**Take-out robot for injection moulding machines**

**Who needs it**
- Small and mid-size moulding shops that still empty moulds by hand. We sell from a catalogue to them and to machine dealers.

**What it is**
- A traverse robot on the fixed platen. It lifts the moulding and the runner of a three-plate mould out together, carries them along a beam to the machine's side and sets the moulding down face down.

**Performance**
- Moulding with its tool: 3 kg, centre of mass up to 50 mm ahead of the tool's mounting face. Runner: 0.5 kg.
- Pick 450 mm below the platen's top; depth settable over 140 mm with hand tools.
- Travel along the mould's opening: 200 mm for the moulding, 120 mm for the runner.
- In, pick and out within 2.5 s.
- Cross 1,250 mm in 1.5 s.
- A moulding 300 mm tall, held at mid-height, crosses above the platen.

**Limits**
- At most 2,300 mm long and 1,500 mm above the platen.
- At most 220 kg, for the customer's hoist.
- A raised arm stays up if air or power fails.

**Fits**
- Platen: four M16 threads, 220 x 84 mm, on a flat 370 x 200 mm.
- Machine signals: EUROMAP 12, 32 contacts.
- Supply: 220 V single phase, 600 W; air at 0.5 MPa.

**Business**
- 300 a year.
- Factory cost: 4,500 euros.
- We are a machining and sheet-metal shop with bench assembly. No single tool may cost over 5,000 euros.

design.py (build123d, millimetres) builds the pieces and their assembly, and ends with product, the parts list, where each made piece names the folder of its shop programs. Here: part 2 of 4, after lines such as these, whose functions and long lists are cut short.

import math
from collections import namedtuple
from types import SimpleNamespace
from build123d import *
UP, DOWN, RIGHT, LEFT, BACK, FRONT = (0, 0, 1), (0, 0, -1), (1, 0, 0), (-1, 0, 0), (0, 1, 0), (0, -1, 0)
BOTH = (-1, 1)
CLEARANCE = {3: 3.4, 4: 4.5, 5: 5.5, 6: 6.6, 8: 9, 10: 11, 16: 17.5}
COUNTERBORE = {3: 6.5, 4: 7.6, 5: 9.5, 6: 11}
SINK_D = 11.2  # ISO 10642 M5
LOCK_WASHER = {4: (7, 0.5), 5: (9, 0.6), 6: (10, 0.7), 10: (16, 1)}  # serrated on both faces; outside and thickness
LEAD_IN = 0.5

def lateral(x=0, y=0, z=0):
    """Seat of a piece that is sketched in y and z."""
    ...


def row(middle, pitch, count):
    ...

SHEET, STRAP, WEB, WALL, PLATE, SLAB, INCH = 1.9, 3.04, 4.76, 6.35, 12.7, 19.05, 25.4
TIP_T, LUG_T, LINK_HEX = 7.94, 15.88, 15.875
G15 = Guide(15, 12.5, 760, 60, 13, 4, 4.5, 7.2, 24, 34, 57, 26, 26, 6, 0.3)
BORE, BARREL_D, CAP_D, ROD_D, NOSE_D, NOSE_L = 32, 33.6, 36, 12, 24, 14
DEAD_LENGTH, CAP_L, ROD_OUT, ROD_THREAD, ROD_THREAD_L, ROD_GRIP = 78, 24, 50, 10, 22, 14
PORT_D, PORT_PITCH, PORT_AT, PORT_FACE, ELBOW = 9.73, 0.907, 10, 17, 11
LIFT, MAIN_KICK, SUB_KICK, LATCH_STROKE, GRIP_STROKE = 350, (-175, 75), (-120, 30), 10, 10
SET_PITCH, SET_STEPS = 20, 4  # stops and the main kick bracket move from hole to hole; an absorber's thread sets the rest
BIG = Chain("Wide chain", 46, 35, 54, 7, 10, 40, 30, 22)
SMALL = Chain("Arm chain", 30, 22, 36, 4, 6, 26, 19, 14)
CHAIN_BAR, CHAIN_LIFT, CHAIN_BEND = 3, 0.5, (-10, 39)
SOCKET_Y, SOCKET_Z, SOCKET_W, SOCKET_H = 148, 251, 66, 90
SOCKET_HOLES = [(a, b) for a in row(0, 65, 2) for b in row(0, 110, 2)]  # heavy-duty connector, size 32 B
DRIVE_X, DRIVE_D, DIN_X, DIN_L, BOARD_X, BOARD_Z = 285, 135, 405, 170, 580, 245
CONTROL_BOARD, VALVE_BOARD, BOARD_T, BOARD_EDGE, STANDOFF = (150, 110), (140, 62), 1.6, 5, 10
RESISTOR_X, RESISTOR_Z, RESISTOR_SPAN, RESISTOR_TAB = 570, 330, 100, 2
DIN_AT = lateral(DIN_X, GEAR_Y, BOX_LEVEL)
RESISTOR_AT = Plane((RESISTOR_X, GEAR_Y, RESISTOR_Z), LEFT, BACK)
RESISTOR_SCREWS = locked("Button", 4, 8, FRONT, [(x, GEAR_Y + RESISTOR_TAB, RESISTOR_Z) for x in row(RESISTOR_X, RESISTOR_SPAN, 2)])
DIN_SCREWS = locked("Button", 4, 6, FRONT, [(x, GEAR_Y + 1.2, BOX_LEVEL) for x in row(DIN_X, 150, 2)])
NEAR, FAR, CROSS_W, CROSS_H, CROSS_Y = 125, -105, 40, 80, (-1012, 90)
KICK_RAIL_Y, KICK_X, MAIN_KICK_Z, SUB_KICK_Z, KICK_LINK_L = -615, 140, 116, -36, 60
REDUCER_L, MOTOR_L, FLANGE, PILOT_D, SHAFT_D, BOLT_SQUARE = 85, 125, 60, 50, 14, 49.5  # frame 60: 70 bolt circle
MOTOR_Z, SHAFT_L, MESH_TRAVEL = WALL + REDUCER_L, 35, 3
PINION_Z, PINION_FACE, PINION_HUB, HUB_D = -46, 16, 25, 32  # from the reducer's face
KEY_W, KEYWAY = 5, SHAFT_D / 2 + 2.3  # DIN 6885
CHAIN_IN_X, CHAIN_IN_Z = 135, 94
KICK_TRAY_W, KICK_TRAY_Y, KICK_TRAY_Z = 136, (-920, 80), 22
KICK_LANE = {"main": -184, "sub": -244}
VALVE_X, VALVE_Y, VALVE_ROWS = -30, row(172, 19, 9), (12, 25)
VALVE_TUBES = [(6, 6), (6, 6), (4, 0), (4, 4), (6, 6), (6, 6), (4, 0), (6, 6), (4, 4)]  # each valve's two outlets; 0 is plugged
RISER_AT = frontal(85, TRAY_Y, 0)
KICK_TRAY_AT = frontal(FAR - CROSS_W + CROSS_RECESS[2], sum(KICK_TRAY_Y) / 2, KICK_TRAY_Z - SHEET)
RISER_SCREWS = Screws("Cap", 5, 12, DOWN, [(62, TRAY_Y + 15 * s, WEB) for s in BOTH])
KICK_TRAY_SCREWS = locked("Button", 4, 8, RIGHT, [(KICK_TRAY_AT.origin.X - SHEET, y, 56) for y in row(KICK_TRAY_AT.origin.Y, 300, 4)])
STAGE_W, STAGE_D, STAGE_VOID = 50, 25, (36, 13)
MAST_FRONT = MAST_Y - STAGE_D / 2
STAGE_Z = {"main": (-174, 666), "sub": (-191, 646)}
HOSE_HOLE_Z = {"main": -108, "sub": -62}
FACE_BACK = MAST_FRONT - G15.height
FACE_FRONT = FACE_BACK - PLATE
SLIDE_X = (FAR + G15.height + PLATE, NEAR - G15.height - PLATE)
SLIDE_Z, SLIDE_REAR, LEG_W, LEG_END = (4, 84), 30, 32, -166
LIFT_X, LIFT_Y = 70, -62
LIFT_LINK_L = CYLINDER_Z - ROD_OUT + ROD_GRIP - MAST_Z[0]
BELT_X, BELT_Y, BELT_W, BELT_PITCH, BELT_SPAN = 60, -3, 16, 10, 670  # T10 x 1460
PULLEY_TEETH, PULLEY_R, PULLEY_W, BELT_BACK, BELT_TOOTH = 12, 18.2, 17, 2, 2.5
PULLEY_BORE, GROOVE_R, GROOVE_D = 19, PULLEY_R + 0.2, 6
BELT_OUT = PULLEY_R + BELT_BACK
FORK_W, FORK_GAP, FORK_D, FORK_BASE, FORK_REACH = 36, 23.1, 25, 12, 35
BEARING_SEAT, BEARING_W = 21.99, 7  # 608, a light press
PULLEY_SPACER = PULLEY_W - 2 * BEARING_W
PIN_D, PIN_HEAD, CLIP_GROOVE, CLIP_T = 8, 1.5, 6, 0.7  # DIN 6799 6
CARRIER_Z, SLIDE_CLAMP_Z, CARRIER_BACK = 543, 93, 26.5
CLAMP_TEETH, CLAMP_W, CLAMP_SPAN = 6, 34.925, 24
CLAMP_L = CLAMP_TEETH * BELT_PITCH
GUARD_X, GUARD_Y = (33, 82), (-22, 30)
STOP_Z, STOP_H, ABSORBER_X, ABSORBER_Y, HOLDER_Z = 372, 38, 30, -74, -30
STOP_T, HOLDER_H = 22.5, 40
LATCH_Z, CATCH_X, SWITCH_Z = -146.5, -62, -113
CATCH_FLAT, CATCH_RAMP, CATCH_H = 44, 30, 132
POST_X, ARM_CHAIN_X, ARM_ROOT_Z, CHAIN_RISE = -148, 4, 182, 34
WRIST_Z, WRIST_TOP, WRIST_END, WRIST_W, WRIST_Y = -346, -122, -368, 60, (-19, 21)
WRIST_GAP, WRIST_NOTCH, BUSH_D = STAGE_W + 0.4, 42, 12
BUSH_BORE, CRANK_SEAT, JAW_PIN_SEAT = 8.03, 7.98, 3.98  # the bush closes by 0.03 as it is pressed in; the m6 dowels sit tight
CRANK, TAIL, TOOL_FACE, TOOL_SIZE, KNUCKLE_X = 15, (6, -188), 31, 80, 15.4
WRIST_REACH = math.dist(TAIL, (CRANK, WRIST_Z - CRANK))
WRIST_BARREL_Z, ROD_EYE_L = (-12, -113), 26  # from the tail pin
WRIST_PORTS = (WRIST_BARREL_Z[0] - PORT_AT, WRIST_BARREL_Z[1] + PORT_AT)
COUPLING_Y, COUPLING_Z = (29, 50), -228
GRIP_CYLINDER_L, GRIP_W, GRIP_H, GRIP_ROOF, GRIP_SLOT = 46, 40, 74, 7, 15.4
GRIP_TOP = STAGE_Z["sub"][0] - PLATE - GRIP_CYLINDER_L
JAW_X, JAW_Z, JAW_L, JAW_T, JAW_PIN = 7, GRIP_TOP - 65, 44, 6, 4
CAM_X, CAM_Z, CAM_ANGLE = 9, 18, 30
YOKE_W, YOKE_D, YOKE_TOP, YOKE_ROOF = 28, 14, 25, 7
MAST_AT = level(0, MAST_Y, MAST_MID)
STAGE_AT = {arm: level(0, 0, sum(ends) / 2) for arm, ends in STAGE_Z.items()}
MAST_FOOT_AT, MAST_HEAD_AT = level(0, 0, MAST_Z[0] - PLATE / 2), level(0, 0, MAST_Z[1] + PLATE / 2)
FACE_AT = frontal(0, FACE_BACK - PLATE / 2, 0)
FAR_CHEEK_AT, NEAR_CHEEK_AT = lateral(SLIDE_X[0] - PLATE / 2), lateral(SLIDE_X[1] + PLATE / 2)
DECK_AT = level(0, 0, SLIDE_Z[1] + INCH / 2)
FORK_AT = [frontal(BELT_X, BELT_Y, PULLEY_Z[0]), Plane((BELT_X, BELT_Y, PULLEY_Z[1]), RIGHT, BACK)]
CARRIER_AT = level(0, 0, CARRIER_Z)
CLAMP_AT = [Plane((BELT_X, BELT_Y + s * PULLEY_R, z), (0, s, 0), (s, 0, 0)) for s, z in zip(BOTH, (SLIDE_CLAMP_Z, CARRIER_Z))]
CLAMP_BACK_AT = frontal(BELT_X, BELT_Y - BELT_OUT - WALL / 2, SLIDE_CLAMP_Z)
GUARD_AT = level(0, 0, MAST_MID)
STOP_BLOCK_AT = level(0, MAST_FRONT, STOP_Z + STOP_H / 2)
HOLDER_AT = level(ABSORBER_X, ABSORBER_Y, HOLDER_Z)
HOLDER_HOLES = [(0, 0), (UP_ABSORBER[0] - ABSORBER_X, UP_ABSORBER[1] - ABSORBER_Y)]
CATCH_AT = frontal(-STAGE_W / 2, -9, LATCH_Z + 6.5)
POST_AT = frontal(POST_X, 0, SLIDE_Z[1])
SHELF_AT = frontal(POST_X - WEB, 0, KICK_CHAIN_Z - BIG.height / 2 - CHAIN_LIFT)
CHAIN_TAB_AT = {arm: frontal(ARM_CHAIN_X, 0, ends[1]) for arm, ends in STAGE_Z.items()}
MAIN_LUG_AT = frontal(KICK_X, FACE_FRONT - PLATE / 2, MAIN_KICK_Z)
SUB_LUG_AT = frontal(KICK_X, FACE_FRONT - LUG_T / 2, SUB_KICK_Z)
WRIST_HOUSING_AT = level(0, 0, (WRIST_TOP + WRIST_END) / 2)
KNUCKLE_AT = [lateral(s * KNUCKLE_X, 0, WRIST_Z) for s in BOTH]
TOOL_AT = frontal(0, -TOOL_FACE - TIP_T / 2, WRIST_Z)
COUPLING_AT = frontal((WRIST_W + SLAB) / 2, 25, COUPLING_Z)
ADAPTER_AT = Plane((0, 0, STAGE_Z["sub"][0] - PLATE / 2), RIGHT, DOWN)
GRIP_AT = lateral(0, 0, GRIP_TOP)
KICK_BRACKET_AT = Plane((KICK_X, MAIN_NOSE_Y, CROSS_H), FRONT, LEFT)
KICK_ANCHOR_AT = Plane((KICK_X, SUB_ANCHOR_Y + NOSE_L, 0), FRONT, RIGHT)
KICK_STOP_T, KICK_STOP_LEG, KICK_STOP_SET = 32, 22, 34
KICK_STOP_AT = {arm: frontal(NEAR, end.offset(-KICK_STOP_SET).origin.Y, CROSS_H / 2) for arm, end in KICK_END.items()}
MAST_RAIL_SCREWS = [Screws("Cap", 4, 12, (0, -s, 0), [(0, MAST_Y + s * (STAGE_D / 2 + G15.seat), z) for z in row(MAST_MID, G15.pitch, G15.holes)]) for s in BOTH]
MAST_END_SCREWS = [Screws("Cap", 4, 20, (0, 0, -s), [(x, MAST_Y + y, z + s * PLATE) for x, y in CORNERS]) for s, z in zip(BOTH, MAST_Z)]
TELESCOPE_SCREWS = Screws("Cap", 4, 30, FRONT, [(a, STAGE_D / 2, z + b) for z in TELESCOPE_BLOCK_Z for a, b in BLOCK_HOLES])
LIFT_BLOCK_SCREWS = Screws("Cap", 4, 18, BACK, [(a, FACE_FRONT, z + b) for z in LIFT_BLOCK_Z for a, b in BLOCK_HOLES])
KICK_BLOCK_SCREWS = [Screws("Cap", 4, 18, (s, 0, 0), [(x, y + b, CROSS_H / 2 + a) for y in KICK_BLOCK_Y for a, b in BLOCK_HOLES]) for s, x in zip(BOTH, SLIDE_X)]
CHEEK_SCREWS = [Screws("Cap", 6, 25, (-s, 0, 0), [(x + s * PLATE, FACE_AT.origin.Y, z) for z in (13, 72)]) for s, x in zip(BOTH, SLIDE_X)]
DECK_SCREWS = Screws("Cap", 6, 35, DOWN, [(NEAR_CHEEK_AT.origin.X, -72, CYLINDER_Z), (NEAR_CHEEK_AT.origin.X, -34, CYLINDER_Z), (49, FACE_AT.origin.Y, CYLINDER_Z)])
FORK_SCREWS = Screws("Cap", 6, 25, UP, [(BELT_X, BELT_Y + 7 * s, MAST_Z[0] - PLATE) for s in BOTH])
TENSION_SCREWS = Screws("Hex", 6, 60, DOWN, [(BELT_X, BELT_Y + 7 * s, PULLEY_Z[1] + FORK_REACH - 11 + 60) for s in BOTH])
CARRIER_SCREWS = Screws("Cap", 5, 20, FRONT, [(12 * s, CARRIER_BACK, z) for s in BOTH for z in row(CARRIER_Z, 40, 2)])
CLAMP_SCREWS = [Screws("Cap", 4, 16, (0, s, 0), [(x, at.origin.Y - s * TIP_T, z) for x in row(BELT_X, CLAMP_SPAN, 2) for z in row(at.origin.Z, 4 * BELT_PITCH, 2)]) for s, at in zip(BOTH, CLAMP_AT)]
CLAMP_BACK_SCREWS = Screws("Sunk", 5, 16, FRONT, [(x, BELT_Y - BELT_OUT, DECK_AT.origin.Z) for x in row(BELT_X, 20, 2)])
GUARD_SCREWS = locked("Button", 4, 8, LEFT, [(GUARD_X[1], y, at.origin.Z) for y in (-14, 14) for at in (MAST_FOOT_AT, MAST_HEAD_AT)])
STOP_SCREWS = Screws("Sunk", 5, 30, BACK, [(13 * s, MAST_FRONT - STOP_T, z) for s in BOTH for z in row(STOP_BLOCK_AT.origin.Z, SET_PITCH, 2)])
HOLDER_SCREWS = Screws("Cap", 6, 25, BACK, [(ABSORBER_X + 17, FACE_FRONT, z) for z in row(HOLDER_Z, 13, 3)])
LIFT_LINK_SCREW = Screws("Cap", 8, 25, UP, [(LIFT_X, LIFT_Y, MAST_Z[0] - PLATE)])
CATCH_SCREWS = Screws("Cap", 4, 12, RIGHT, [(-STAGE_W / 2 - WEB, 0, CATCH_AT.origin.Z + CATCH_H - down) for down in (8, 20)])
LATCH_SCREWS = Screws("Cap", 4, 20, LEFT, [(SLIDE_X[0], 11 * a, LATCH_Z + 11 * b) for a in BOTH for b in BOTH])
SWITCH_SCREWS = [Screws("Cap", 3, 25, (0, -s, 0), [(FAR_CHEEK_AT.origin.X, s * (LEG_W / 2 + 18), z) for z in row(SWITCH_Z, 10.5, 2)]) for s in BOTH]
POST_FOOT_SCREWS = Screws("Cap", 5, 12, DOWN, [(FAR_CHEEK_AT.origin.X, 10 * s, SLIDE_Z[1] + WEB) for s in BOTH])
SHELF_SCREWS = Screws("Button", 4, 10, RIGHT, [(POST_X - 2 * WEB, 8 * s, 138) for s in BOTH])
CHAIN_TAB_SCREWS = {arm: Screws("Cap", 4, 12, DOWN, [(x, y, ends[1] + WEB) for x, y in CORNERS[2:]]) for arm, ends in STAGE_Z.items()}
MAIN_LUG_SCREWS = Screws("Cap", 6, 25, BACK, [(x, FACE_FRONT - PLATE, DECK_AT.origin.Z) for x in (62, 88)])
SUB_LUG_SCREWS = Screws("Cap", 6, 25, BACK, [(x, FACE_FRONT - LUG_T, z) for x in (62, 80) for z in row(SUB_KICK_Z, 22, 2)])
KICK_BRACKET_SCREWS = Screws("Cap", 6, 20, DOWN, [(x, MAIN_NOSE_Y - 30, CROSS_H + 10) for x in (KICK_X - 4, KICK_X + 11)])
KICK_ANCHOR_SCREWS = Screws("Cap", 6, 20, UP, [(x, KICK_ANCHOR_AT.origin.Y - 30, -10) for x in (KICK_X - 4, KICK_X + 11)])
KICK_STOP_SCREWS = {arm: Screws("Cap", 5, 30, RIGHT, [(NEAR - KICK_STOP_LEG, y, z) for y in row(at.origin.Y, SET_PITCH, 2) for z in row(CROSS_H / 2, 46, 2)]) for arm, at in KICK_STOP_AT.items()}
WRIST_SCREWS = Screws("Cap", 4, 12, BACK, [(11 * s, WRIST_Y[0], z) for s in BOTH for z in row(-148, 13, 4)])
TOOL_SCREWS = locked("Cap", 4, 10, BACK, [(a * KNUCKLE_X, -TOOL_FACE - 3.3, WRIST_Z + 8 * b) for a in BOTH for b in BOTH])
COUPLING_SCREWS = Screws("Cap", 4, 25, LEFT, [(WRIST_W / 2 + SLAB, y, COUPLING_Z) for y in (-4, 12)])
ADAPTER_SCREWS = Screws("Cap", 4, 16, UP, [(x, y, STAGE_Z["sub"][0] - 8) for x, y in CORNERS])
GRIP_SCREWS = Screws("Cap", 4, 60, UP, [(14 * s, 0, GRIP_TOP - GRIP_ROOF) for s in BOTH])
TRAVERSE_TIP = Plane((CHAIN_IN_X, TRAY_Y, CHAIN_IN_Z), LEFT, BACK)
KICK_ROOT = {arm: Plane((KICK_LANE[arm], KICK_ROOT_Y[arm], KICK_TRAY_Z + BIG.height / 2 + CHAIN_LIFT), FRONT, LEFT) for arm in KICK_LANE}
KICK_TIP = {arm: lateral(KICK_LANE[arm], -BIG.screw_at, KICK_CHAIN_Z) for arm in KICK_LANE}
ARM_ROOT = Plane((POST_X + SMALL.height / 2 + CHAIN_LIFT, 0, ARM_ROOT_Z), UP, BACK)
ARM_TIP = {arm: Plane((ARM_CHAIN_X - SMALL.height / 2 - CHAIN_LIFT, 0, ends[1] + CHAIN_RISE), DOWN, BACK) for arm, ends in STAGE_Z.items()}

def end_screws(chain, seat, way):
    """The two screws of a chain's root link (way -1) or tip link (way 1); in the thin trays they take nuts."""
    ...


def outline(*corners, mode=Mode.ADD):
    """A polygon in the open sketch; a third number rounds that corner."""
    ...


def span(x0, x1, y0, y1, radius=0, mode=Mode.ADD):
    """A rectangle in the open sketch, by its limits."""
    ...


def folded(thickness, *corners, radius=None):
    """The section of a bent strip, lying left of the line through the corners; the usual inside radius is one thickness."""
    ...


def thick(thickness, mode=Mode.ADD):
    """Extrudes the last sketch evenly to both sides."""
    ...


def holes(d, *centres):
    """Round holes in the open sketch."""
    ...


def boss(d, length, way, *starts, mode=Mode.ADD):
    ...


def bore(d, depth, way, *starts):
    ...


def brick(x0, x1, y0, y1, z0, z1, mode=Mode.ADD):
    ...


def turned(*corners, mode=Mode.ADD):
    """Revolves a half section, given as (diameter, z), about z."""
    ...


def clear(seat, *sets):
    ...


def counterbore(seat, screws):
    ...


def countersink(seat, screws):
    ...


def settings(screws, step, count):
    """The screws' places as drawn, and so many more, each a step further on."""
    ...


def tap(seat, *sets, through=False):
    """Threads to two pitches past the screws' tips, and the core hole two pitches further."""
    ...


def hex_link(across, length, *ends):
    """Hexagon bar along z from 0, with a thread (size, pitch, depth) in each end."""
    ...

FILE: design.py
def make_lift_link():
    return hex_link(LINK_HEX, LIFT_LINK_L, (8, 1.25, 15), (ROD_THREAD, 1.25, ROD_GRIP + 3))


def make_chain_riser():
    top = CHAIN_IN_Z - BIG.height / 2 - CHAIN_LIFT - WEB
    with BuildPart() as riser:
        with BuildSketch():
            folded(WEB, (-33, 0), (0, 0), (0, top), (33, top))
        thick(BIG.width)
        clear(RISER_AT, RISER_SCREWS)
        tap(RISER_AT, end_screws(BIG, TRAVERSE_TIP, 1), through=True)
    return riser.part


def make_kick_tray():
    with BuildPart() as tray:
        with BuildSketch():
            folded(SHEET, (-KICK_TRAY_W, 24), (-KICK_TRAY_W, 0), (0, 0), (0, 45))
        thick(KICK_TRAY_Y[1] - KICK_TRAY_Y[0])
        clear(KICK_TRAY_AT, KICK_TRAY_SCREWS)
        clear(KICK_TRAY_AT, *[end_screws(BIG, seat, -1) for seat in KICK_ROOT.values()])
    return tray.part


def kick_angle(seat, screws, hole):
    height = MAIN_KICK_Z - CROSS_H
    with BuildPart() as angle:
        with BuildSketch():
            outline((0, 0), (40, 0), (40, 10, 2), (NOSE_L, 10, 7), (NOSE_L, height + 18, 2), (0, height + 18, 2))
        thick(36)
        bore(hole, NOSE_L, RIGHT, (0, height, 0))
        clear(seat, screws)
    return angle.part


def make_kick_bracket():
    return kick_angle(KICK_BRACKET_AT, KICK_BRACKET_SCREWS, NOSE_D)


def make_kick_anchor():
    return kick_angle(KICK_ANCHOR_AT, KICK_ANCHOR_SCREWS, CLEARANCE[8])


def make_kick_stop():
    axis, half = NEAR_CHEEK_AT.origin.X - NEAR, G15.rail_w / 2 + 0.5
    side = [(0, half), (0, 29), (-KICK_STOP_LEG, 29, 1), (-KICK_STOP_LEG, 13, 5), (axis - 12, 13, 5)]
    with BuildPart() as stop:
        with BuildSketch():
            outline((-16, half, 3.5), *side, *[(x, -y, *r) for x, y, *r in side[::-1]], (-16, -half, 3.5))  # astride the rail
            holes(14, (axis, 0))  # M14 x 1.5
        thick(KICK_STOP_T)
        clear(KICK_STOP_AT["main"], KICK_STOP_SCREWS["main"])
    return stop.part


# ---- Slide of an arm

def make_slide_face():
    left, right = SLIDE_X
    with BuildPart() as face:
        with BuildSketch():
            outline((left, SLIDE_Z[1]), (left, -40, 4), (-22, -40, 7), (-22, -92, 4), (30, -92, 4), (30, -58, 7), (right, -58, 4), (right, SLIDE_Z[1]))
            span(-25, 40, 28, 68, 10, Mode.SUBTRACT)
        thick(PLATE)
        clear(FACE_AT, LIFT_BLOCK_SCREWS, HOLDER_SCREWS)
        tap(FACE_AT, *CHEEK_SCREWS, DECK_SCREWS)
        tap(FACE_AT, SUB_LUG_SCREWS, through=True)
    return face.part


def make_near_cheek():
    with BuildPart() as cheek:
        with BuildSketch():
            span(FACE_FRONT, SLIDE_REAR, *SLIDE_Z, 2)
        thick(PLATE)
        clear(NEAR_CHEEK_AT, KICK_BLOCK_SCREWS[1], CHEEK_SCREWS[1])
        tap(NEAR_CHEEK_AT, DECK_SCREWS)
    return cheek.part


def make_far_cheek():
    low, high = SLIDE_Z
    with BuildPart() as cheek:
        with BuildSketch():
            outline((FACE_FRONT, high, 2), (FACE_FRONT, low, 2), (-LEG_W / 2, low, 10), (-LEG_W / 2, LEG_END, 3), (LEG_W / 2, LEG_END, 3),
                    (LEG_W / 2, low, 10), (SLIDE_REAR, low, 2), (SLIDE_REAR, high, 2))
            holes(10.5, (0, LATCH_Z))
        thick(PLATE)
        clear(FAR_CHEEK_AT, KICK_BLOCK_SCREWS[0], CHEEK_SCREWS[0], LATCH_SCREWS)
        tap(FAR_CHEEK_AT, POST_FOOT_SCREWS, *SWITCH_SCREWS)
    return cheek.part


def make_cylinder_deck():
    right, rear = SLIDE_X[1] + PLATE, BELT_Y - BELT_OUT
    with BuildPart() as deck:
        with BuildSketch():
            outline((41, FACE_FRONT, 2), (right, FACE_FRONT, 2), (right, rear, 2), (89, rear), (81, rear - WALL, 7), (41, rear - WALL))
            holes(NOSE_D, (LIFT_X, LIFT_Y))
        thick(INCH)
        clear(DECK_AT, DECK_SCREWS)
        tap(DECK_AT, CLAMP_BACK_SCREWS, MAIN_LUG_SCREWS)
    return deck.part


def make_absorber_holder():
    front, (x, y) = FACE_BACK - ABSORBER_Y, HOLDER_HOLES[1]
    with BuildPart() as holder:
        with BuildSketch():
            outline((-11.5, front, 2), (x + 12, front, 2), (x + 12, y + 12, 2), (x - 12, y + 12, 2), (x - 12, 11, 7), (-11.5, 11, 2))
            holes(14, *HOLDER_HOLES)  # M14 x 1.5
        thick(HOLDER_H)
        tap(HOLDER_AT, HOLDER_SCREWS)
    return holder.part


def make_main_lug():
    with BuildPart() as lug:
        with BuildSketch():
            outline((-88, -30, 2), (14, -30, 2), (14, 14, 12), (-14, 14, 8), (-36, -8, 8), (-88, -8, 2))
            holes(CLEARANCE[8], (0, 0))
        thick(PLATE)
        clear(MAIN_LUG_AT, MAIN_LUG_SCREWS)
    return lug.part


def make_sub_lug():
    with BuildPart() as lug:
        with BuildSketch():
            outline((-86, -20, 2), (20, -20, 12), (20, 20, 12), (-86, 20, 2))
            holes(NOSE_D, (0, 0))
        thick(LUG_T)
        clear(SUB_LUG_AT, SUB_LUG_SCREWS)
    return lug.part


def make_chain_post():
    width, top, wing = SMALL.width + 1, 192, 24
    with BuildPart() as post:
        with BuildSketch():
            folded(WEB, (-WEB, top), (-WEB, 0), (SLIDE_X[0] + 2 - POST_X, 0))
        thick(width)
        with BuildSketch(Plane.XZ.offset(-top)):
            half = width / 2 + 2 * WEB
            folded(WEB, (wing, half), (-WEB, half), (-WEB, -half), (wing, -half))
        extrude(amount=top - 50)
        with BuildSketch():
            outline((wing, top - 50), (wing, top), (wing - 9, top))  # lead-in for the chain
        thick(2 * width, Mode.SUBTRACT)
        clear(POST_AT, POST_FOOT_SCREWS)
        tap(POST_AT, SHELF_SCREWS, end_screws(SMALL, ARM_ROOT, -1), through=True)
    return post.part


def chain_shelf(arm):
    with BuildPart() as shelf:
        with BuildSketch():
            folded(WEB, (0, -55), (0, 0), (KICK_LANE[arm] - BIG.width / 2 - SHELF_AT.origin.X, 0))
        thick(SMALL.width)
        clear(SHELF_AT, SHELF_SCREWS)
        tap(SHELF_AT, end_screws(BIG, KICK_TIP[arm], 1), through=True)
    return shelf.part


def make_main_shelf():
    return chain_shelf("main")


def make_sub_shelf():
    return chain_shelf("sub")


# ---- Telescope of an arm

def stage_section():
    """One extrusion serves all four stages."""
    RectangleRounded(STAGE_W, STAGE_D, 1.5)
    RectangleRounded(*STAGE_VOID, 4, mode=Mode.SUBTRACT)


def make_mast():
    with BuildPart() as mast:
        with BuildSketch():
            stage_section()
        thick(G15.length)
        tap(MAST_AT, *MAST_RAIL_SCREWS, settings(STOP_SCREWS, (0, 0, -SET_PITCH), SET_STEPS), through=True)
        tap(MAST_AT, *MAST_END_SCREWS)
    return mast.part


def make_mast_foot():
    right, rear = GUARD_X[1] - SHEET, GUARD_Y[1] - SHEET
    with BuildPart() as foot:
        with BuildSketch():
            outline((-27, MAST_FRONT - 2, 2), (45, MAST_FRONT - 2, 7), (56, LIFT_Y - 12, 7), (right, LIFT_Y - 12, 3), (right, rear, 3), (GUARD_X[0], rear, 2),
                    (GUARD_X[0], -31, 7), (-27, -31, 2))
        thick(PLATE)
        clear(MAST_FOOT_AT, MAST_END_SCREWS[0], FORK_SCREWS, LIFT_LINK_SCREW)
        tap(MAST_FOOT_AT, GUARD_SCREWS)
    return foot.part


def make_mast_head():
    right, rear = GUARD_X[1] - SHEET, GUARD_Y[1] - SHEET
    with BuildPart() as head:
        with BuildSketch():
            outline((-27, MAST_FRONT - 2, 2), (40, MAST_FRONT - 2, 7), (52, -34, 12), (right, -26, 3), (right, rear, 3), (GUARD_X[0], rear, 2),
                    (GUARD_X[0], -31, 7), (-27, -31, 2))
        thick(PLATE)
        clear(MAST_HEAD_AT, MAST_END_SCREWS[1], TENSION_SCREWS)
        tap(MAST_HEAD_AT, GUARD_SCREWS)
    return head.part


def make_pulley_fork():
    outer, inner, floor = FORK_W / 2, FORK_GAP / 2, FORK_BASE - FORK_REACH
    with BuildPart() as fork:
        with BuildSketch():
            outline((-outer, -FORK_REACH), (outer, -FORK_REACH), (outer, 12), (inner, 12), (inner, floor, 3.5), (-inner, floor, 3.5), (-inner, 12), (-outer, 12))
        thick(FORK_D)
        bore(PIN_D, FORK_W, RIGHT, (-outer, 0, 0))
        tap(FORK_AT[0], FORK_SCREWS, through=True)
    return fork.part


def make_pulley():
    half = PULLEY_W / 2
    with BuildPart() as pulley:
        turned((2 * PULLEY_R, -half), (2 * PULLEY_R, half), (BEARING_SEAT + 1, half), (BEARING_SEAT, half - 0.5), (BEARING_SEAT, half - BEARING_W),
               (PULLEY_BORE, half - BEARING_W), (PULLEY_BORE, BEARING_W - half), (BEARING_SEAT, BEARING_W - half), (BEARING_SEAT, 0.5 - half), (BEARING_SEAT + 1, -half))
        with BuildSketch():
            with PolarLocations(GROOVE_R, PULLEY_TEETH):
                Circle(GROOVE_D / 2)
        thick(PULLEY_W, Mode.SUBTRACT)
    return pulley.part


def pin_section(grip):
    """A pin with its head under z = 0, a groove for an E-clip just past the grip, and a centre hole."""
    d, groove = PIN_D - 0.04, grip + 0.2
    return [(0, -PIN_HEAD), (12, -PIN_HEAD), (12, 0), (d, 0), (d, groove - 0.4), (d - 0.8, groove), (CLIP_GROOVE, groove), (CLIP_GROOVE, groove + 0.8),
            (d, groove + 0.8), (d, groove + 2), (d - 1, groove + 2.5), (2.3, groove + 2.5), (0, groove + 0.5)]


def headed_pin(grip):
    with BuildPart() as pin:
        turned(*pin_section(grip))
    return pin.part


def make_pulley_axle():
    return headed_pin(FORK_W)


def sleeve(outside, inside, length):
    with BuildPart() as ring:
        turned((inside, 0), (outside, 0), (outside, length - 0.3), (outside - 0.6, length), (inside, length))
    return ring.part


def make_pulley_spacer():
    return sleeve(12, PIN_D + 0.1, PULLEY_SPACER)


def make_belt_carrier():
    back = BELT_Y + BELT_OUT
    with BuildPart() as carrier:
        with BuildSketch():
            outline((-20, STAGE_D / 2), (28, STAGE_D / 2), (40, back, 7), (77, back), (77, CARRIER_BACK, 2), (-20, CARRIER_BACK, 2))
        thick(CLAMP_L)
        clear(CARRIER_AT, CARRIER_SCREWS)
        tap(CARRIER_AT, CLAMP_SCREWS[1], through=True)
    return carrier.part


def make_belt_clamp():
    with BuildPart() as clamp:
        with BuildSketch():
            span(-TIP_T, 0, -CLAMP_L / 2, CLAMP_L / 2)
            holes(GROOVE_D, *[(GROOVE_R - PULLEY_R, y) for y in row(0, BELT_PITCH, CLAMP_TEETH)])  # for the belt's teeth
        thick(CLAMP_W)
        clear(CLAMP_AT[0], CLAMP_SCREWS[0])
    return clamp.part


def make_clamp_back():
    with BuildPart() as back:
        Box(CLAMP_W, CLAMP_L, WALL)
        countersink(CLAMP_BACK_AT, CLAMP_BACK_SCREWS)
        tap(CLAMP_BACK_AT, CLAMP_SCREWS[0], through=True)
    return back.part


def make_belt_guard():
    with BuildPart() as guard:
        with BuildSketch():
            folded(SHEET, (GUARD_X[1], GUARD_Y[0]), (GUARD_X[1], GUARD_Y[1]), (GUARD_X[0], GUARD_Y[1]))
        thick(G15.length + 2 * PLATE)
        clear(GUARD_AT, GUARD_SCREWS)
    return guard.part


def make_stop_block():
    half = G15.rail_w / 2 + 0.5
    with BuildPart() as stop:
        with BuildSketch():
            outline((-21, 0), (-21, -STOP_T, 1), (39, -STOP_T, 3), (39, 0), (half, 0), (half, -16, 3.5), (-half, -16, 3.5), (-half, 0))
        thick(STOP_H)
        countersink(STOP_BLOCK_AT, STOP_SCREWS)
    return stop.part


def second_stage(arm, flipped, through, blind):
    """flipped: -1 if the belt side faces the front."""
    seat = STAGE_AT[arm]
    with BuildPart() as stage:
        with BuildSketch():
            stage_section()
        thick(STAGE_Z[arm][1] - STAGE_Z[arm][0])
        clear(seat, TELESCOPE_SCREWS)
        carrier = CARRIER_SCREWS._replace(way=(0, -flipped, 0), points=[(x, flipped * y, z) for x, y, z in CARRIER_SCREWS.points])
        tap(seat, carrier, CATCH_SCREWS, *through, through=True)
        tap(seat, CHAIN_TAB_SCREWS[arm], *blind)
        bore(22, STAGE_D / 2, (0, flipped, 0), (0, 0, HOSE_HOLE_Z[arm] - seat.origin.Z))
    return stage.part


def make_main_stage():
    return second_stage("main", 1, [WRIST_SCREWS], [])


def make_sub_stage():
    return second_stage("sub", -1, [], [ADAPTER_SCREWS])


def make_catch():
    """Its lower edge rests on the latch pin, its flat trips the up switch, and its ramp pushes the pin back as the arm rises."""
    reach = CATCH_X + STAGE_W / 2 + WEB
    with BuildPart() as catch:
        with BuildSketch():
            folded(WEB, (reach, 0), (reach, CATCH_FLAT), (0, CATCH_FLAT - reach / math.tan(math.radians(CATCH_RAMP))), (0, CATCH_H))
        thick(40)
        clear(CATCH_AT, CATCH_SCREWS)
    return catch.part


def make_chain_tab():
    with BuildPart() as tab:
        with BuildSketch():
            folded(WEB, (0, 56), (0, 0), (26, 0))
        thick(SMALL.width)
        clear(CHAIN_TAB_AT["main"], CHAIN_TAB_SCREWS["main"])
        tap(CHAIN_TAB_AT["main"], end_screws(SMALL, ARM_TIP["main"], 1), through=True)
    return tab.part


# ---- Wrist and sprue gripper

def wrist_section():
    outer, inner = WRIST_W / 2, WRIST_GAP / 2
    front, rear = WRIST_Y
    outline((-outer, front, 2), (outer, front, 2), (outer, rear, 1), (inner, rear, 1), (inner, -STAGE_D / 2, 0.5), (-inner, -STAGE_D / 2, 0.5), (-inner, rear, 1), (-outer, rear, 1))


def make_wrist_housing():
    mid = WRIST_HOUSING_AT.origin.Z
    with BuildPart() as housing:
        with BuildSketch():
            wrist_section()
        thick(WRIST_TOP - WRIST_END)
        with BuildSketch(Plane.XZ):
            span(-WRIST_GAP / 2, WRIST_GAP / 2, WRIST_END - mid - 20, WRIST_END - mid + WRIST_NOTCH, 5)  # room for the knuckles
        extrude(amount=-WRIST_Y[0], mode=Mode.SUBTRACT)
        with Locations(*[lateral(WRIST_W / 2, y, z - mid) for y, z in ((0, WRIST_Z), TAIL)]):
            CounterSinkHole(PIN_D / 2, PIN_D / 2 + LEAD_IN, WRIST_W, 90)
        clear(WRIST_HOUSING_AT, WRIST_SCREWS)
        tap(WRIST_HOUSING_AT, COUPLING_SCREWS, through=True)
    return housing.part


def make_knuckle():
    with BuildPart() as knuckle:
        with BuildSketch():
            outline((-TOOL_FACE, -14), (-2, -14, 7), (CRANK, -CRANK - 12, 8), (CRANK + 11, -CRANK, 8), (9, 14, 10), (-TOOL_FACE, 14))
            holes(BUSH_D, (0, 0))
            holes(CRANK_SEAT, (CRANK, -CRANK))
        thick(SLAB)
        tap(KNUCKLE_AT[1], TOOL_SCREWS)
    return knuckle.part


def make_wrist_bush():
    blank = sleeve(BUSH_D + 0.04, BUSH_BORE, 19)
    with BuildPart() as bush:
        add(blank)
        chamfer(bush.edges().filter_by(GeomType.CIRCLE).sort_by(SortBy.RADIUS)[:2], LEAD_IN)
    return bush.part


def make_wrist_pin():
    return headed_pin(WRIST_W)


def make_tail_spacer():
    return sleeve(12, PIN_D + 0.1, 19)


def make_tool_plate():
    half = TOOL_SIZE / 2
    with BuildPart() as plate:
        with BuildSketch():
            outline((-half, -half, 2), (half, -half, 2), (half - 5, 0, 120), (half, half, 2), (-half, half, 2), (5 - half, 0, 120))
            with GridLocations(56, 56, 2, 2):
                Circle(3, mode=Mode.SUBTRACT)  # M6 for the suction tool
            holes(6, (0, 24), (0, -24))
        thick(TIP_T)
        counterbore(TOOL_AT, TOOL_SCREWS)
    return plate.part


def make_coupling_block():
    with BuildPart() as block:
        Box(SLAB, INCH, 74)
        bore(PORT_D, INCH, BACK, *[(0, -INCH / 2, COUPLING_AT.origin.Y - y) for y in COUPLING_Y])  # G1/8
        clear(COUPLING_AT, COUPLING_SCREWS)
    return block.part


def make_grip_adapter():
    with BuildPart() as adapter:
        with BuildSketch():
            RectangleRounded(STAGE_W + 4, STAGE_D + 3, 2)
        thick(PLATE)
        counterbore(ADAPTER_AT, ADAPTER_SCREWS)
        tap(ADAPTER_AT, GRIP_SCREWS, through=True)
    return adapter.part


def make_grip_housing():
    outer, inner = STAGE_D / 2, GRIP_SLOT / 2
    with BuildPart() as housing:
        with BuildSketch():
            outline((-outer, 0), (-outer, -GRIP_H), (-inner, -GRIP_H), (-inner, -GRIP_ROOF, 3.5), (inner, -GRIP_ROOF, 3.5), (inner, -GRIP_H), (outer, -GRIP_H), (outer, 0))
        thick(GRIP_W)
        bore(JAW_PIN_SEAT, STAGE_D, RIGHT, *[(-outer, JAW_Z - GRIP_TOP, s * JAW_X) for s in BOTH])
        bore(9, GRIP_ROOF, FRONT, (0, 0, 0))
        clear(GRIP_AT, GRIP_SCREWS)
    return housing.part


def make_grip_yoke():
    outer, inner = YOKE_D / 2, JAW_T / 2 + 0.4
    with BuildPart() as yoke:
        with BuildSketch():
            span(-outer, outer, -6, YOKE_TOP)
            SlotOverall(2 * (YOKE_TOP - YOKE_ROOF), 2 * inner, rotation=90, mode=Mode.SUBTRACT)
        thick(YOKE_W)
        bore(JAW_PIN_SEAT, YOKE_D, RIGHT, *[(-outer, 0, s * CAM_X) for s in BOTH])
        bore(6, YOKE_ROOF + 4, FRONT, (0, YOKE_TOP, 0))  # M6 for the piston rod
    return yoke.part


def make_jaw():
    """Pivot at the origin, x outward: the yoke's pin runs in the slanted slot of the tail."""
    bite, run = 0.1 - JAW_X, GRIP_STROKE / math.cos(math.radians(CAM_ANGLE))
    with BuildPart() as jaw:
        with BuildSketch():
            outline((bite, -JAW_L), (-2.5, -JAW_L, 1), (0, -14, 7), (6, -4, 5), (7, 12, 7), (14, 26, 3), (13, 33.5, 3), (4.5, 33.5, 3), (-2.8, 19, 4),
                    (-2.8, 8, 7), (-6, 2, 4), (-6, -10, 7), (bite, -14))
            holes(4, *[(bite - 1.3, z) for z in row(-35, 4.5, 4)])  # teeth that bite the sprue
            with Locations(Location((CAM_X - JAW_X, CAM_Z), 90 - CAM_ANGLE)), Locations((run / 2, 0)):
                SlotCenterToCenter(run + 1, JAW_PIN + 0.1, mode=Mode.SUBTRACT)
            holes(JAW_PIN + 0.1, (0, 0))
        thick(JAW_T)
    return jaw.part


def make_jaw_spacer():
    return sleeve(9, JAW_PIN + 0.1, (GRIP_SLOT - JAW_T) / 2 - 0.1)


# ---- Bought parts

def make_screw(kind, d, length):
    head, key = {"Cap": {3: (5.5, 2.5), 4: (7, 3), 5: (8.5, 4), 6: (10, 5), 8: (13, 6), 10: (16, 8)},
                 "Button": {4: (7.6, 2.5), 5: (9.5, 3)}, "Set": {5: (5, 2.5)}, "Sunk": {5: (SINK_D, 3)}}[kind][d]
    crown = {"Cap": [(head, 0), (head, 0.9 * d), (0.9 * head, d)], "Button": [(head, 0), (0.9 * head, 0.22 * d), (0.45 * head, 0.55 * d)],
             "Set": [], "Sunk": [(head, 0)]}[kind]
    top = crown[-1][1] if crown else 0
    with BuildPart() as screw:
        turned((0, -length), (d, -length), (d, (d - head) / 2 if kind == "Sunk" else 0), *crown, (0, top))
        with BuildSketch(Plane.XY.offset(top)):
            RegularPolygon(key / 2, 6, major_radius=False)
        extrude(amount=-0.55 * (top or d), mode=Mode.SUBTRACT)
    return screw.part


def make_washer_screw(kind, d, length):
    """Its captive washer bears on the work at z = 0."""
    outside, thickness = LOCK_WASHER[d]
    screw = make_screw(kind, d, length)
    with BuildPart() as unit:
        with Locations((0, 0, thickness)):
            add(screw)
        boss(outside, thickness, UP, (0, 0, 0))
    return unit.part


def hexagon(across, z0, z1):
    with BuildSketch(Plane.XY.offset(z0), mode=Mode.PRIVATE) as flats:
        RegularPolygon(across / 2, 6, major_radius=False)
    extrude(flats.sketch, z1 - z0)


def make_hex_screw(d, length, across, head):
    with BuildPart() as screw:
        hexagon(across, 0, head)
        boss(d, length, DOWN, (0, 0, 0))
    return screw.part


def make_nut(d, across, height):
    with BuildPart() as nut:
        hexagon(across, 0, height)
        bore(d, height, UP, (0, 0, 0))
    return nut.part


def make_dowel(d, length):
    with BuildPart() as dowel:
        boss(d, length, UP, (0, 0, 0))
        chamfer(dowel.edges().filter_by(GeomType.CIRCLE), d / 10)
    return dowel.part


def make_ring(outside, inside, width):
    with BuildPart() as ring:
        turned((inside, 0), (outside, 0), (outside, width), (inside, width))
    return ring.part


def make_e_clip():
    with BuildPart() as clip:
        with BuildSketch():
            Circle(6)
            holes(CLIP_GROOVE, (0, 0))
            span(0, 7, -2.6, 2.6, mode=Mode.SUBTRACT)
        extrude(amount=CLIP_T)
    return clip.part


def make_rail(guide):
    """Lies along x on z = 0."""
    with BuildPart() as rail:
        with BuildSketch(Plane.YZ):
            span(-guide.rail_w / 2, guide.rail_w / 2, 0, guide.rail_h)
            holes(3, *[(s * (guide.rail_w / 2 + 0.6), guide.rail_h - 2) for s in BOTH])  # ball tracks
        thick(guide.length)
        bore(guide.hole, guide.seat, UP, *[(x, 0, 0) for x in row(0, guide.pitch, guide.holes)])
        bore(COUNTERBORE[guide.screw], guide.rail_h, UP, *[(x, 0, guide.seat) for x in row(0, guide.pitch, guide.holes)])
    return rail.part


def block_holes(guide):
    return [(a * guide.along / 2, b * guide.across / 2, guide.height) for a in BOTH for b in BOTH]


def make_block(guide):
    half, side = guide.block_l / 2, guide.block_w / 2
    with BuildPart() as block:
        brick(-0.7 * half, 0.7 * half, -side, side, 4.5, guide.height)
        brick(-half, half, 0.5 - side, side - 0.5, 4.5, guide.height - 0.8)  # end caps and seals
        brick(-half, half, -guide.rail_w / 2 - 0.03, guide.rail_w / 2 + 0.03, 0, guide.rail_h + 0.03, Mode.SUBTRACT)
        boss(2.94, guide.block_l, RIGHT, *[(-half, s * (guide.rail_w / 2 + 0.6), guide.rail_h - 2) for s in BOTH])  # rows of balls
        bore(guide.screw, guide.depth, DOWN, *block_holes(guide))
    return block.part

def make_barrel(stroke, tail=0):
    """The nose's shoulder at z = 0, the rod toward -z, both ports on +x."""
    end = stroke + DEAD_LENGTH
    with BuildPart() as barrel:
        turned((ROD_D + 0.1, -22), (20, -22), (20, -NOSE_L), (NOSE_D, -NOSE_L), (NOSE_D, 0), (CAP_D, 0), (CAP_D, 20), (BARREL_D, 22), (BARREL_D, end - 22),
               (CAP_D, end - 20), (CAP_D, end - 1), (CAP_D - 2, end), (0, end), (0, end - CAP_L), (BORE, end - CAP_L), (BORE, CAP_L), (ROD_D + 0.1, CAP_L))
        if tail:
            boss(22, tail, UP, (0, 0, end))
        brick(PORT_FACE, CAP_D, -10, 10, 0, end, Mode.SUBTRACT)
        bore(PORT_D, 8, LEFT, (PORT_FACE, 0, PORT_AT), (PORT_FACE, 0, end - PORT_AT))
        bore(2.5, end - 2 * PORT_AT, UP, (9.5, 0, PORT_AT))
    return barrel.part


def make_piston(stroke):
    """Drawn right in, in its barrel's coordinates."""
    rear, front, neck = stroke + DEAD_LENGTH - CAP_L, stroke + CAP_L, ROD_THREAD_L - ROD_OUT
    with BuildPart() as piston:
        turned((0, -ROD_OUT), (ROD_THREAD, -ROD_OUT), (ROD_THREAD, neck), (ROD_D, neck), (ROD_D, front), (BORE - 0.1, front), (BORE - 0.1, rear), (0, rear))
    return piston.part


def make_speed_controller(tube):
    """Thread toward -z, tube socket toward +x."""
    with BuildPart() as valve:
        turned((4, -6), (PORT_D, -6), (PORT_D, 0), (14, 0), (14, 19), (9, 19), (9, 23), (4, 23), (4, 26), (9, 26), (9, 31), (0, 31), (0, ELBOW + 3), (4, ELBOW + 3))
        boss(12, 22, RIGHT, (0, 0, ELBOW))
        bore(tube + 0.2, 22, RIGHT, (0, 0, ELBOW))
    return valve.part


def make_cable_tie():
    """Round a barrel, with the tube beside it on +x."""
    with BuildPart() as tie:
        with BuildSketch():
            for grow, mode in ((1.2, Mode.ADD), (0, Mode.SUBTRACT)):
                Circle(BARREL_D / 2 + grow, mode=mode)
                corner = (BARREL_D / 2 + grow) / math.sqrt(2)
                outline((0, 0), (corner, -corner), (24.5 + grow * math.sqrt(2), 0, 3 + grow), (corner, corner), mode=mode)
        thick(9)
    return tie.part


def make_buffer_head():
    """The face that the carriage meets at z = 0."""
    with BuildPart() as head:
        turned((0, 0), (17, 0), (20, 3), (20, 34), (0, 34))
    return head.part


def make_buffer_bolt():
    with BuildPart() as bolt:
        turned((0, 34), (20, 34), (20, 38), (10, 38), (10, 135), (0, 135))
    return bolt.part


def make_shock_absorber():
    with BuildPart() as absorber:
        turned((0, 0), (12, 0), (12, -8), (4, -8), (4, -10), (14, -10), (14, -106), (0, -106))
    return absorber.part


def chain_sides(chain, outer, x, way, length):
    """The inner or outer side plates of a link, round about the pin at x and running length along way."""
    radius, leaf = chain.height / 2, chain.side / 2 - 0.1
    for s in BOTH:
        middle = chain.width / 2 - (leaf / 2 if outer else chain.side - leaf / 2)
        with BuildSketch(Plane.XY.offset(s * middle), mode=Mode.PRIVATE) as side:
            with Locations((x, 0)):
                Circle(radius)
            span(x, x + way * length, -radius, radius)
            if outer:
                holes(chain.pin + 0.4, (x, 0))
        extrude(side.sketch, leaf / 2, both=True)
        if not outer:
            boss(chain.pin, chain.width / 2 - middle - 0.4, (0, 0, s), (x, 0, s * middle))


def make_link(chain):
    """Its pins at the origin, its eyes one pitch along x."""
    radius, gap, inside = chain.height / 2, chain.height / 4, chain.width / 2 - chain.side
    with BuildPart() as link:
        chain_sides(chain, False, 0, 1, chain.pitch - gap)
        bore(chain.height + 0.6, chain.width, UP, (chain.pitch, 0, -chain.width / 2))
        chain_sides(chain, True, chain.pitch, -1, chain.pitch - radius - 0.3)
        for s in BOTH:
            with Locations((chain.pitch / 2, 0, s * (inside + chain.side / 2))):
                Box(chain.pitch - chain.height - 0.6, chain.height, chain.side)
            with Locations((chain.pitch / 2, s * (radius - CHAIN_BAR / 2), 0)):
                Box(chain.pitch - 2 * gap, CHAIN_BAR, 2 * inside)
    return link.part


def make_end_link(chain, way):
    """The root link (way -1) has eyes, the tip link (way 1) pins."""
    radius, inside = chain.height / 2, chain.width / 2 - chain.side
    with BuildPart() as link:
        chain_sides(chain, way < 0, 0, way, chain.end)
        with BuildSketch(Plane.YZ.offset(way * (radius + 1))):
            span(-radius - CHAIN_LIFT, radius, -chain.width / 2, chain.width / 2)
            span(CHAIN_BAR - radius, radius, -inside, inside, mode=Mode.SUBTRACT)
        extrude(amount=way * (chain.end - radius - 1))
        clear(Plane.XY, end_screws(chain, Plane.XY, way))
    return link.part


def make_belt():
    with BuildPart() as belt:
        with BuildSketch():
            SlotCenterToCenter(BELT_SPAN, 2 * BELT_OUT)
            straight = [Pos(x, -PULLEY_R) for x in row(0, BELT_SPAN, 2)]
            wrapped = [Pos(BELT_SPAN / 2, 0) * Rot(0, 0, 360 * k / PULLEY_TEETH) * Pos(0, -PULLEY_R) for k in range(1, PULLEY_TEETH // 2)]
            tooth = [(-2.6, 0), (-1.2, BELT_TOOTH), (1.2, BELT_TOOTH), (2.6, 0)]
            run = [(place * Pos(x, y)).position for place in straight + wrapped for x, y in tooth]
            outline(*[(s * p.X, s * p.Y) for s in BOTH for p in run], mode=Mode.SUBTRACT)
        thick(BELT_W)
    return belt.part


def make_latch_body():
    """Mounting face at z = 0, body above, the port on +x."""
    with BuildPart() as body:
        with BuildSketch():
            RectangleRounded(32, 32, 4)
        extrude(amount=68)
        boss(10, 10, RIGHT, (16, 0, 18))
        bore(4.2, 18, LEFT, (26, 0, 18))
        turned((0, 0), (10.1, 0), (10.1, 14), (20, 14), (20, 40), (10.1, 40), (10.1, 68), (0, 68), mode=Mode.SUBTRACT)
        bore(4, 10, UP, *[(11 * a, 11 * b, 0) for a in BOTH for b in BOTH])
    return body.part


def make_latch_pin():
    with BuildPart() as pin:
        turned((0, -26), (8, -26), (10, -25), (10, 22), (19.9, 22), (19.9, 30), (10, 30), (10, 82), (26, 88), (28, 92), (26, 96), (0, 98))
    return pin.part


def make_up_switch():
    """Lies on z = 0 and senses toward +x."""
    with BuildPart() as switch:
        brick(-24, 10, -9, 9, 0, 18)
        fillet(switch.edges().filter_by(Axis.X), 1)
        bore(CLEARANCE[3], 18, UP, *[(0, y, 0) for y in row(0, 10.5, 2)])
    return switch.part


def make_home_switch():
    with BuildPart() as switch:
        turned((0, 0), (12, 0), (12, 42), (9, 46), (0, 46))
    return switch.part


def frame_corners(z):
    return [(a * BOLT_SQUARE / 2, b * BOLT_SQUARE / 2, z) for a in BOTH for b in BOTH]


def make_reducer_case():
    with BuildPart() as case:
        for z0, z1 in ((0, 14), (55, REDUCER_L)):
            with BuildSketch(Plane.XY.offset(z0)):
                RectangleRounded(FLANGE + 2, FLANGE + 2, 5)
            extrude(amount=z1 - z0)
        boss(FLANGE, 55, UP, (0, 0, 0))
        boss(PILOT_D - 0.04, 3, DOWN, (0, 0, 0))
        turned((0, -3), (17.1, -3), (17.1, 24), (44, 24), (44, 50), (26.1, 50), (26.1, REDUCER_L - 4), (PILOT_D, REDUCER_L - 4), (PILOT_D, REDUCER_L), (0, REDUCER_L), mode=Mode.SUBTRACT)
        bore(5, 12, UP, *frame_corners(0))
        bore(5, 12, DOWN, *frame_corners(REDUCER_L))
    return case.part


def make_reducer_output():
    shoulder = PINION_Z + PINION_FACE + PINION_HUB
    with BuildPart() as shaft:
        turned((0, -SHAFT_L), (SHAFT_D - 1, -SHAFT_L), (SHAFT_D - 0.02, 0.5 - SHAFT_L), (SHAFT_D - 0.02, shoulder), (17, shoulder), (17, 24.1), (43, 24.1), (43, 40), (0, 40))
        brick(4, SHAFT_D / 2 + 2, -2.48, 2.48, 2.5 - SHAFT_L, shoulder - 2.5)  # key 5 x 5
    return shaft.part


def make_reducer_input():
    with BuildPart() as hub:
        turned((0, 40.1), (36, 40.1), (36, 49.9), (26, 49.9), (26, 78), (SHAFT_D, 78), (SHAFT_D, REDUCER_L - 30), (0, REDUCER_L - 30))
        brick(0, KEYWAY, -KEY_W / 2, KEY_W / 2, REDUCER_L - 30, 78, Mode.SUBTRACT)
    return hub.part


def make_motor_stator():
    with BuildPart() as motor:
        with BuildSketch():
            RectangleRounded(FLANGE, FLANGE, 4)
        extrude(amount=7)
        with BuildSketch():
            Rectangle(FLANGE, FLANGE)
            with GridLocations(FLANGE, FLANGE, 2, 2):
                RectangleRounded(22, 22, 5, mode=Mode.SUBTRACT)
        extrude(amount=MOTOR_L - 28)
        boss(56, MOTOR_L, UP, (0, 0, 0))  # encoder cover on top
        boss(PILOT_D - 0.04, 3, DOWN, (0, 0, 0))
        for z in (75, 110):
            brick(25, 42, -9, 9, z - 8, z + 8)  # keyed power and encoder sockets
        turned((0, -3), (SHAFT_D + 0.1, -3), (SHAFT_D + 0.1, 15), (31, 15), (31, 85), (10.1, 85), (10.1, 110), (0, 110), mode=Mode.SUBTRACT)
        bore(CLEARANCE[5], 7, UP, *frame_corners(0))
    return motor.part


def make_motor_rotor():
    with BuildPart() as rotor:
        turned((0, -30), (SHAFT_D, -30), (SHAFT_D, 15.1), (30, 15.1), (30, 84.9), (10, 84.9), (10, 109), (0, 109))
        brick(4, SHAFT_D / 2 + 2, -2.5, 2.5, -28, -8)  # key 5 x 5
    return rotor.part


def make_valve_manifold():
    """Outlets on the face x = 0, inlet on the other side."""
    stations = row(0, VALVE_Y[1] - VALVE_Y[0], len(VALVE_Y))
    with BuildPart() as manifold:
        brick(0, 64, stations[0] - 24, stations[-1] + 24, 0, 6)
        brick(0, 64, stations[0] - 11, stations[-1] + 11, 0, 34)
        for y in stations:
            brick(2, 56, y - 9, y + 9, 34, 61)
            brick(-32, 2, y - 8, y + 8, 38, 68)  # coil
        outlets = {(0, y, z): d for y, tubes in zip(stations, VALVE_TUBES) for z, d in zip(VALVE_ROWS, tubes) if (y, z) != (0, VALVE_ROWS[1])}
        boss(11, 12, LEFT, *outlets)
        for size in (4, 6):
            bore(size + 0.2, 12, LEFT, *[at for at, d in outlets.items() if d == size])
        bore(PORT_D, 8, RIGHT, (0, 0, VALVE_ROWS[1]))
        boss(17, 16, RIGHT, (64, -20, 18))
        bore(10.2, 16, RIGHT, (64, -20, 18))
        boss(14, 24, RIGHT, (64, -50, 18), (64, -75, 18))  # silencers
        bore(CLEARANCE[4], 6, UP, (32, stations[0] - 18, 0), (32, stations[-1] + 18, 0))
    return manifold.part


def make_ejector():
    with BuildPart() as ejector:
        turned((2, -6), (PORT_D, -6), (PORT_D, 0), (13, 0), (13, 40), (11, 42), (11, 48), (6.2, 48), (6.2, 34), (2, 34))
    return ejector.part


def make_push_in_fitting():
    with BuildPart() as fitting:
        hexagon(13, 0, 6)
        turned((0, -6), (PORT_D, -6), (PORT_D, 0), (12, 0), (12, 16), (0, 16))
        bore(6.2, 22, UP, (0, 0, -6))
    return fitting.part


def make_tool_coupling():
    with BuildPart() as coupling:
        hexagon(15, 0, 7)
        turned((0, -6), (PORT_D, -6), (PORT_D, 0), (13, 0), (13, 10), (18, 10), (18, 24), (12, 26), (12, 36), (0, 36))
        bore(5, 42, UP, (0, 0, -6))
    return coupling.part


def make_wrist_barrel():
    """Tail eye at the origin with its pin along x, the rod toward -z, ports on +y."""
    top, end = WRIST_BARREL_Z
    with BuildPart() as barrel:
        turned((0, top), (CAP_D, top), (CAP_D, top - 20), (BARREL_D, top - 22), (BARREL_D, end + 22), (CAP_D, end + 20), (CAP_D, end), (18, end), (18, end - 2),
               (ROD_D + 0.1, end - 2), (ROD_D + 0.1, -87), (BORE, -87), (BORE, -36), (0, -36))
        boss(18, 12, RIGHT, (-6, 0, 0))
        brick(-6, 6, -9, 9, top, 0)
        bore(PIN_D + 0.05, 12, RIGHT, (-6, 0, 0))
        brick(-10, 10, PORT_FACE, CAP_D, end, top, Mode.SUBTRACT)
        bore(PORT_D, 8, FRONT, *[(0, PORT_FACE, z) for z in WRIST_PORTS])
        bore(2.5, WRIST_PORTS[0] - WRIST_PORTS[1], UP, (0, 9.5, WRIST_PORTS[1]))
    return barrel.part


def make_wrist_piston():
    """Drawn right out, with its rod eye."""
    neck = ROD_EYE_L - WRIST_REACH
    with BuildPart() as piston:
        turned((0, -66.5), (BORE - 0.1, -66.5), (BORE - 0.1, -86.5), (ROD_D, -86.5), (ROD_D, neck), (11, neck), (11, -WRIST_REACH), (0, -WRIST_REACH))
        boss(15, 11.4, RIGHT, (-5.7, 0, -WRIST_REACH))
        bore(PIN_D + 0.06, 12, RIGHT, (-6, 0, -WRIST_REACH))
    return piston.part


def make_grip_cylinder():
    """Rod face at z = 0, ports and reed switch on +x."""
    with BuildPart() as body:
        with BuildSketch():
            RectangleRounded(GRIP_W, STAGE_D, 2)
            holes(CLEARANCE[4], (-14, 0), (14, 0))
        extrude(amount=GRIP_CYLINDER_L)
        turned((0, 0), (8.1, 0), (8.1, 12), (20, 12), (20, 24 + GRIP_STROKE), (0, 24 + GRIP_STROKE), mode=Mode.SUBTRACT)
        boss(10, 14, RIGHT, (GRIP_W / 2, -5, 12), (GRIP_W / 2, -5, 34))
        bore(4.2, 10, LEFT, (GRIP_W / 2 + 14, -5, 12), (GRIP_W / 2 + 14, -5, 34))
        brick(GRIP_W / 2, GRIP_W / 2 + 6, 3, 10, 4, 30)
    return body.part


def make_grip_piston():
    shoulder = JAW_Z + CAM_Z + YOKE_TOP - GRIP_TOP
    with BuildPart() as piston:
        turned((0, 24), (19.9, 24), (19.9, 12), (8, 12), (8, shoulder), (6, shoulder), (6, shoulder - YOKE_ROOF), (0, shoulder - YOKE_ROOF))
    return piston.part


def make_standoff():
    with BuildPart() as standoff:
        hexagon(5.5, 0, STANDOFF)
        boss(3, 5, DOWN, (0, 0, 0))
        bore(3, 6, DOWN, (0, 0, STANDOFF))
    return standoff.part


def make_servo_drive():
    """Back on z = 0, y up."""
    with BuildPart() as drive:
        brick(-22, 22, -89, 89, 0, 4.5)
        brick(-22, 22, -75, 75, 0, DRIVE_D)
        with Locations((17, 0, 70)), Locations(*[(0, 0, z) for z in row(0, 12, 9)]):
            Box(10, 150, 7, mode=Mode.SUBTRACT)  # cooling fins
        for y in (-52, -18, 18, 52):
            brick(-10, 10, y - 13, y + 13, DRIVE_D, DRIVE_D + 12)  # mains, command, encoder and motor plugs
        bore(CLEARANCE[4], 4.5, UP, (0, -82, 0), (0, 82, 0))
    return drive.part


def make_braking_resistor():
    """Back on z = 0, the lead at its +x end."""
    with BuildPart() as resistor:
        with BuildSketch():
            RectangleRounded(RESISTOR_SPAN + 15, 40, 3)
        extrude(amount=RESISTOR_TAB)
        with BuildSketch():
            Rectangle(RESISTOR_SPAN - 16, 40)
        extrude(amount=20)
        clear(RESISTOR_AT, RESISTOR_SCREWS)
    return resistor.part


def make_din_rail():
    with BuildPart() as rail:
        with BuildSketch():  # TS 35 x 7.5 to EN 60715
            half = [(0, 13.5), (6.3, 13.5), (6.3, 17.5), (7.5, 17.5), (7.5, 12.3), (1.2, 12.3)]
            outline(*half, *[(x, -y) for x, y in half[::-1]])
        thick(DIN_L)
        clear(DIN_AT, DIN_SCREWS)
    return rail.part


def make_din_unit(width, height, depth, nose):
    """Switchgear that clips on the rail; nose: the height of its front step."""
    with BuildPart() as unit:
        with BuildSketch():
            span(3, depth - 18, -height / 2, height / 2)
            span(3, depth, -nose / 2, nose / 2, 2)
            span(6.3, 7.5, -17.5, 17.5, mode=Mode.SUBTRACT)
            span(0, 7.5, -15, 15, mode=Mode.SUBTRACT)
        thick(width)
        for s in BOTH:
            bore(7, 8, (0, -s, 0), (25, s * height / 2, 0))  # terminals
    return unit.part


def make_machine_socket():
    """Its flange bears on the inside of the wall at z = 0."""
    with BuildPart() as socket:
        brick(-45, 45, -62, 62, -6, 0)
        brick(-SOCKET_W / 2 + 1, SOCKET_W / 2 - 1, -SOCKET_H / 2 + 1, SOCKET_H / 2 - 1, -30, 0)
        bore(2.6, 10, DOWN, *[(x, y, 0) for x in (-21, -10, 10, 21) for y in row(0, 9, 8)])
        bore(4, 6, DOWN, *[(a, b, 0) for a, b in SOCKET_HOLES])
    return socket.part


def make_gland():
    with BuildPart() as gland:
        hexagon(19, 0, 3.5)
        turned((0, -8), (16, -8), (16, 0), (15.2, 0), (15.2, 5.5), (21.2, 5.5), (21.2, 19), (15.2, 25), (0, 25))
        bore(9, 33, UP, (0, 0, -8))
    return gland.part


def make_stop_button():
    with BuildPart() as button:
        turned((0, -40), (20, -40), (20, -12), (22, -12), (22, 0), (30, 0), (30, 10), (20, 10), (20, 18), (40, 18), (40, 25), (28, 31), (0, 32))
    return button.part


def make_pendant_socket():
    with BuildPart() as socket:
        turned((0, -12), (16, -12), (16, 0), (20, 0), (20, 2), (16, 2), (16, 9), (13, 9), (13, 1), (0, 1))
    return socket.part


def make_grommet(d, wall):
    with BuildPart() as grommet:
        turned((d - 4, 2), (d + 4, 2), (d + 4, 0), (d, 0), (d, -wall), (d + 2, -wall), (d, -wall - 1.5), (d - 4, -wall - 1.5))
    return grommet.part


def make_earth_stud():
    with BuildPart() as stud:
        turned((0, 0), (7, 0), (7, 1), (4, 1), (4, 10), (0, 10))
    return stud.part


def make_ring_terminal():
    with BuildPart() as terminal:
        with BuildSketch():
            Circle(4)
            span(0, 16, -2, 2)
            holes(4.3, (0, 0))
        extrude(amount=1)
        brick(9, 16, -2, 2, 0, 4)  # crimp barrel
    return terminal.part


def make_regulator():
    """Bracket on y = 0, air through along x."""
    with BuildPart() as unit:
        brick(-38, 38, 0, 3, -15, 36)
        brick(-21, 21, 3, 52, -15, 15)
        boss(36, 85, DOWN, (0, 31, -15))
        boss(30, 38, UP, (0, 31, 15))
        boss(40, 18, BACK, (0, 52, 0))  # gauge
        boss(17, 74, RIGHT, (-37, 31, 0))
        bore(10.2, 74, RIGHT, (-37, 31, 0))
        bore(CLEARANCE[5], 3, BACK, (-30, 0, 28), (30, 0, 28))
    return unit.part


# ---- Putting it together: each copy gets its place, its body and its step

places, bodies, joins, joints, couples, loops, stops = {}, {"base": []}, [], [], [], [], []
screw_sizes, washer_screws = {}, {}
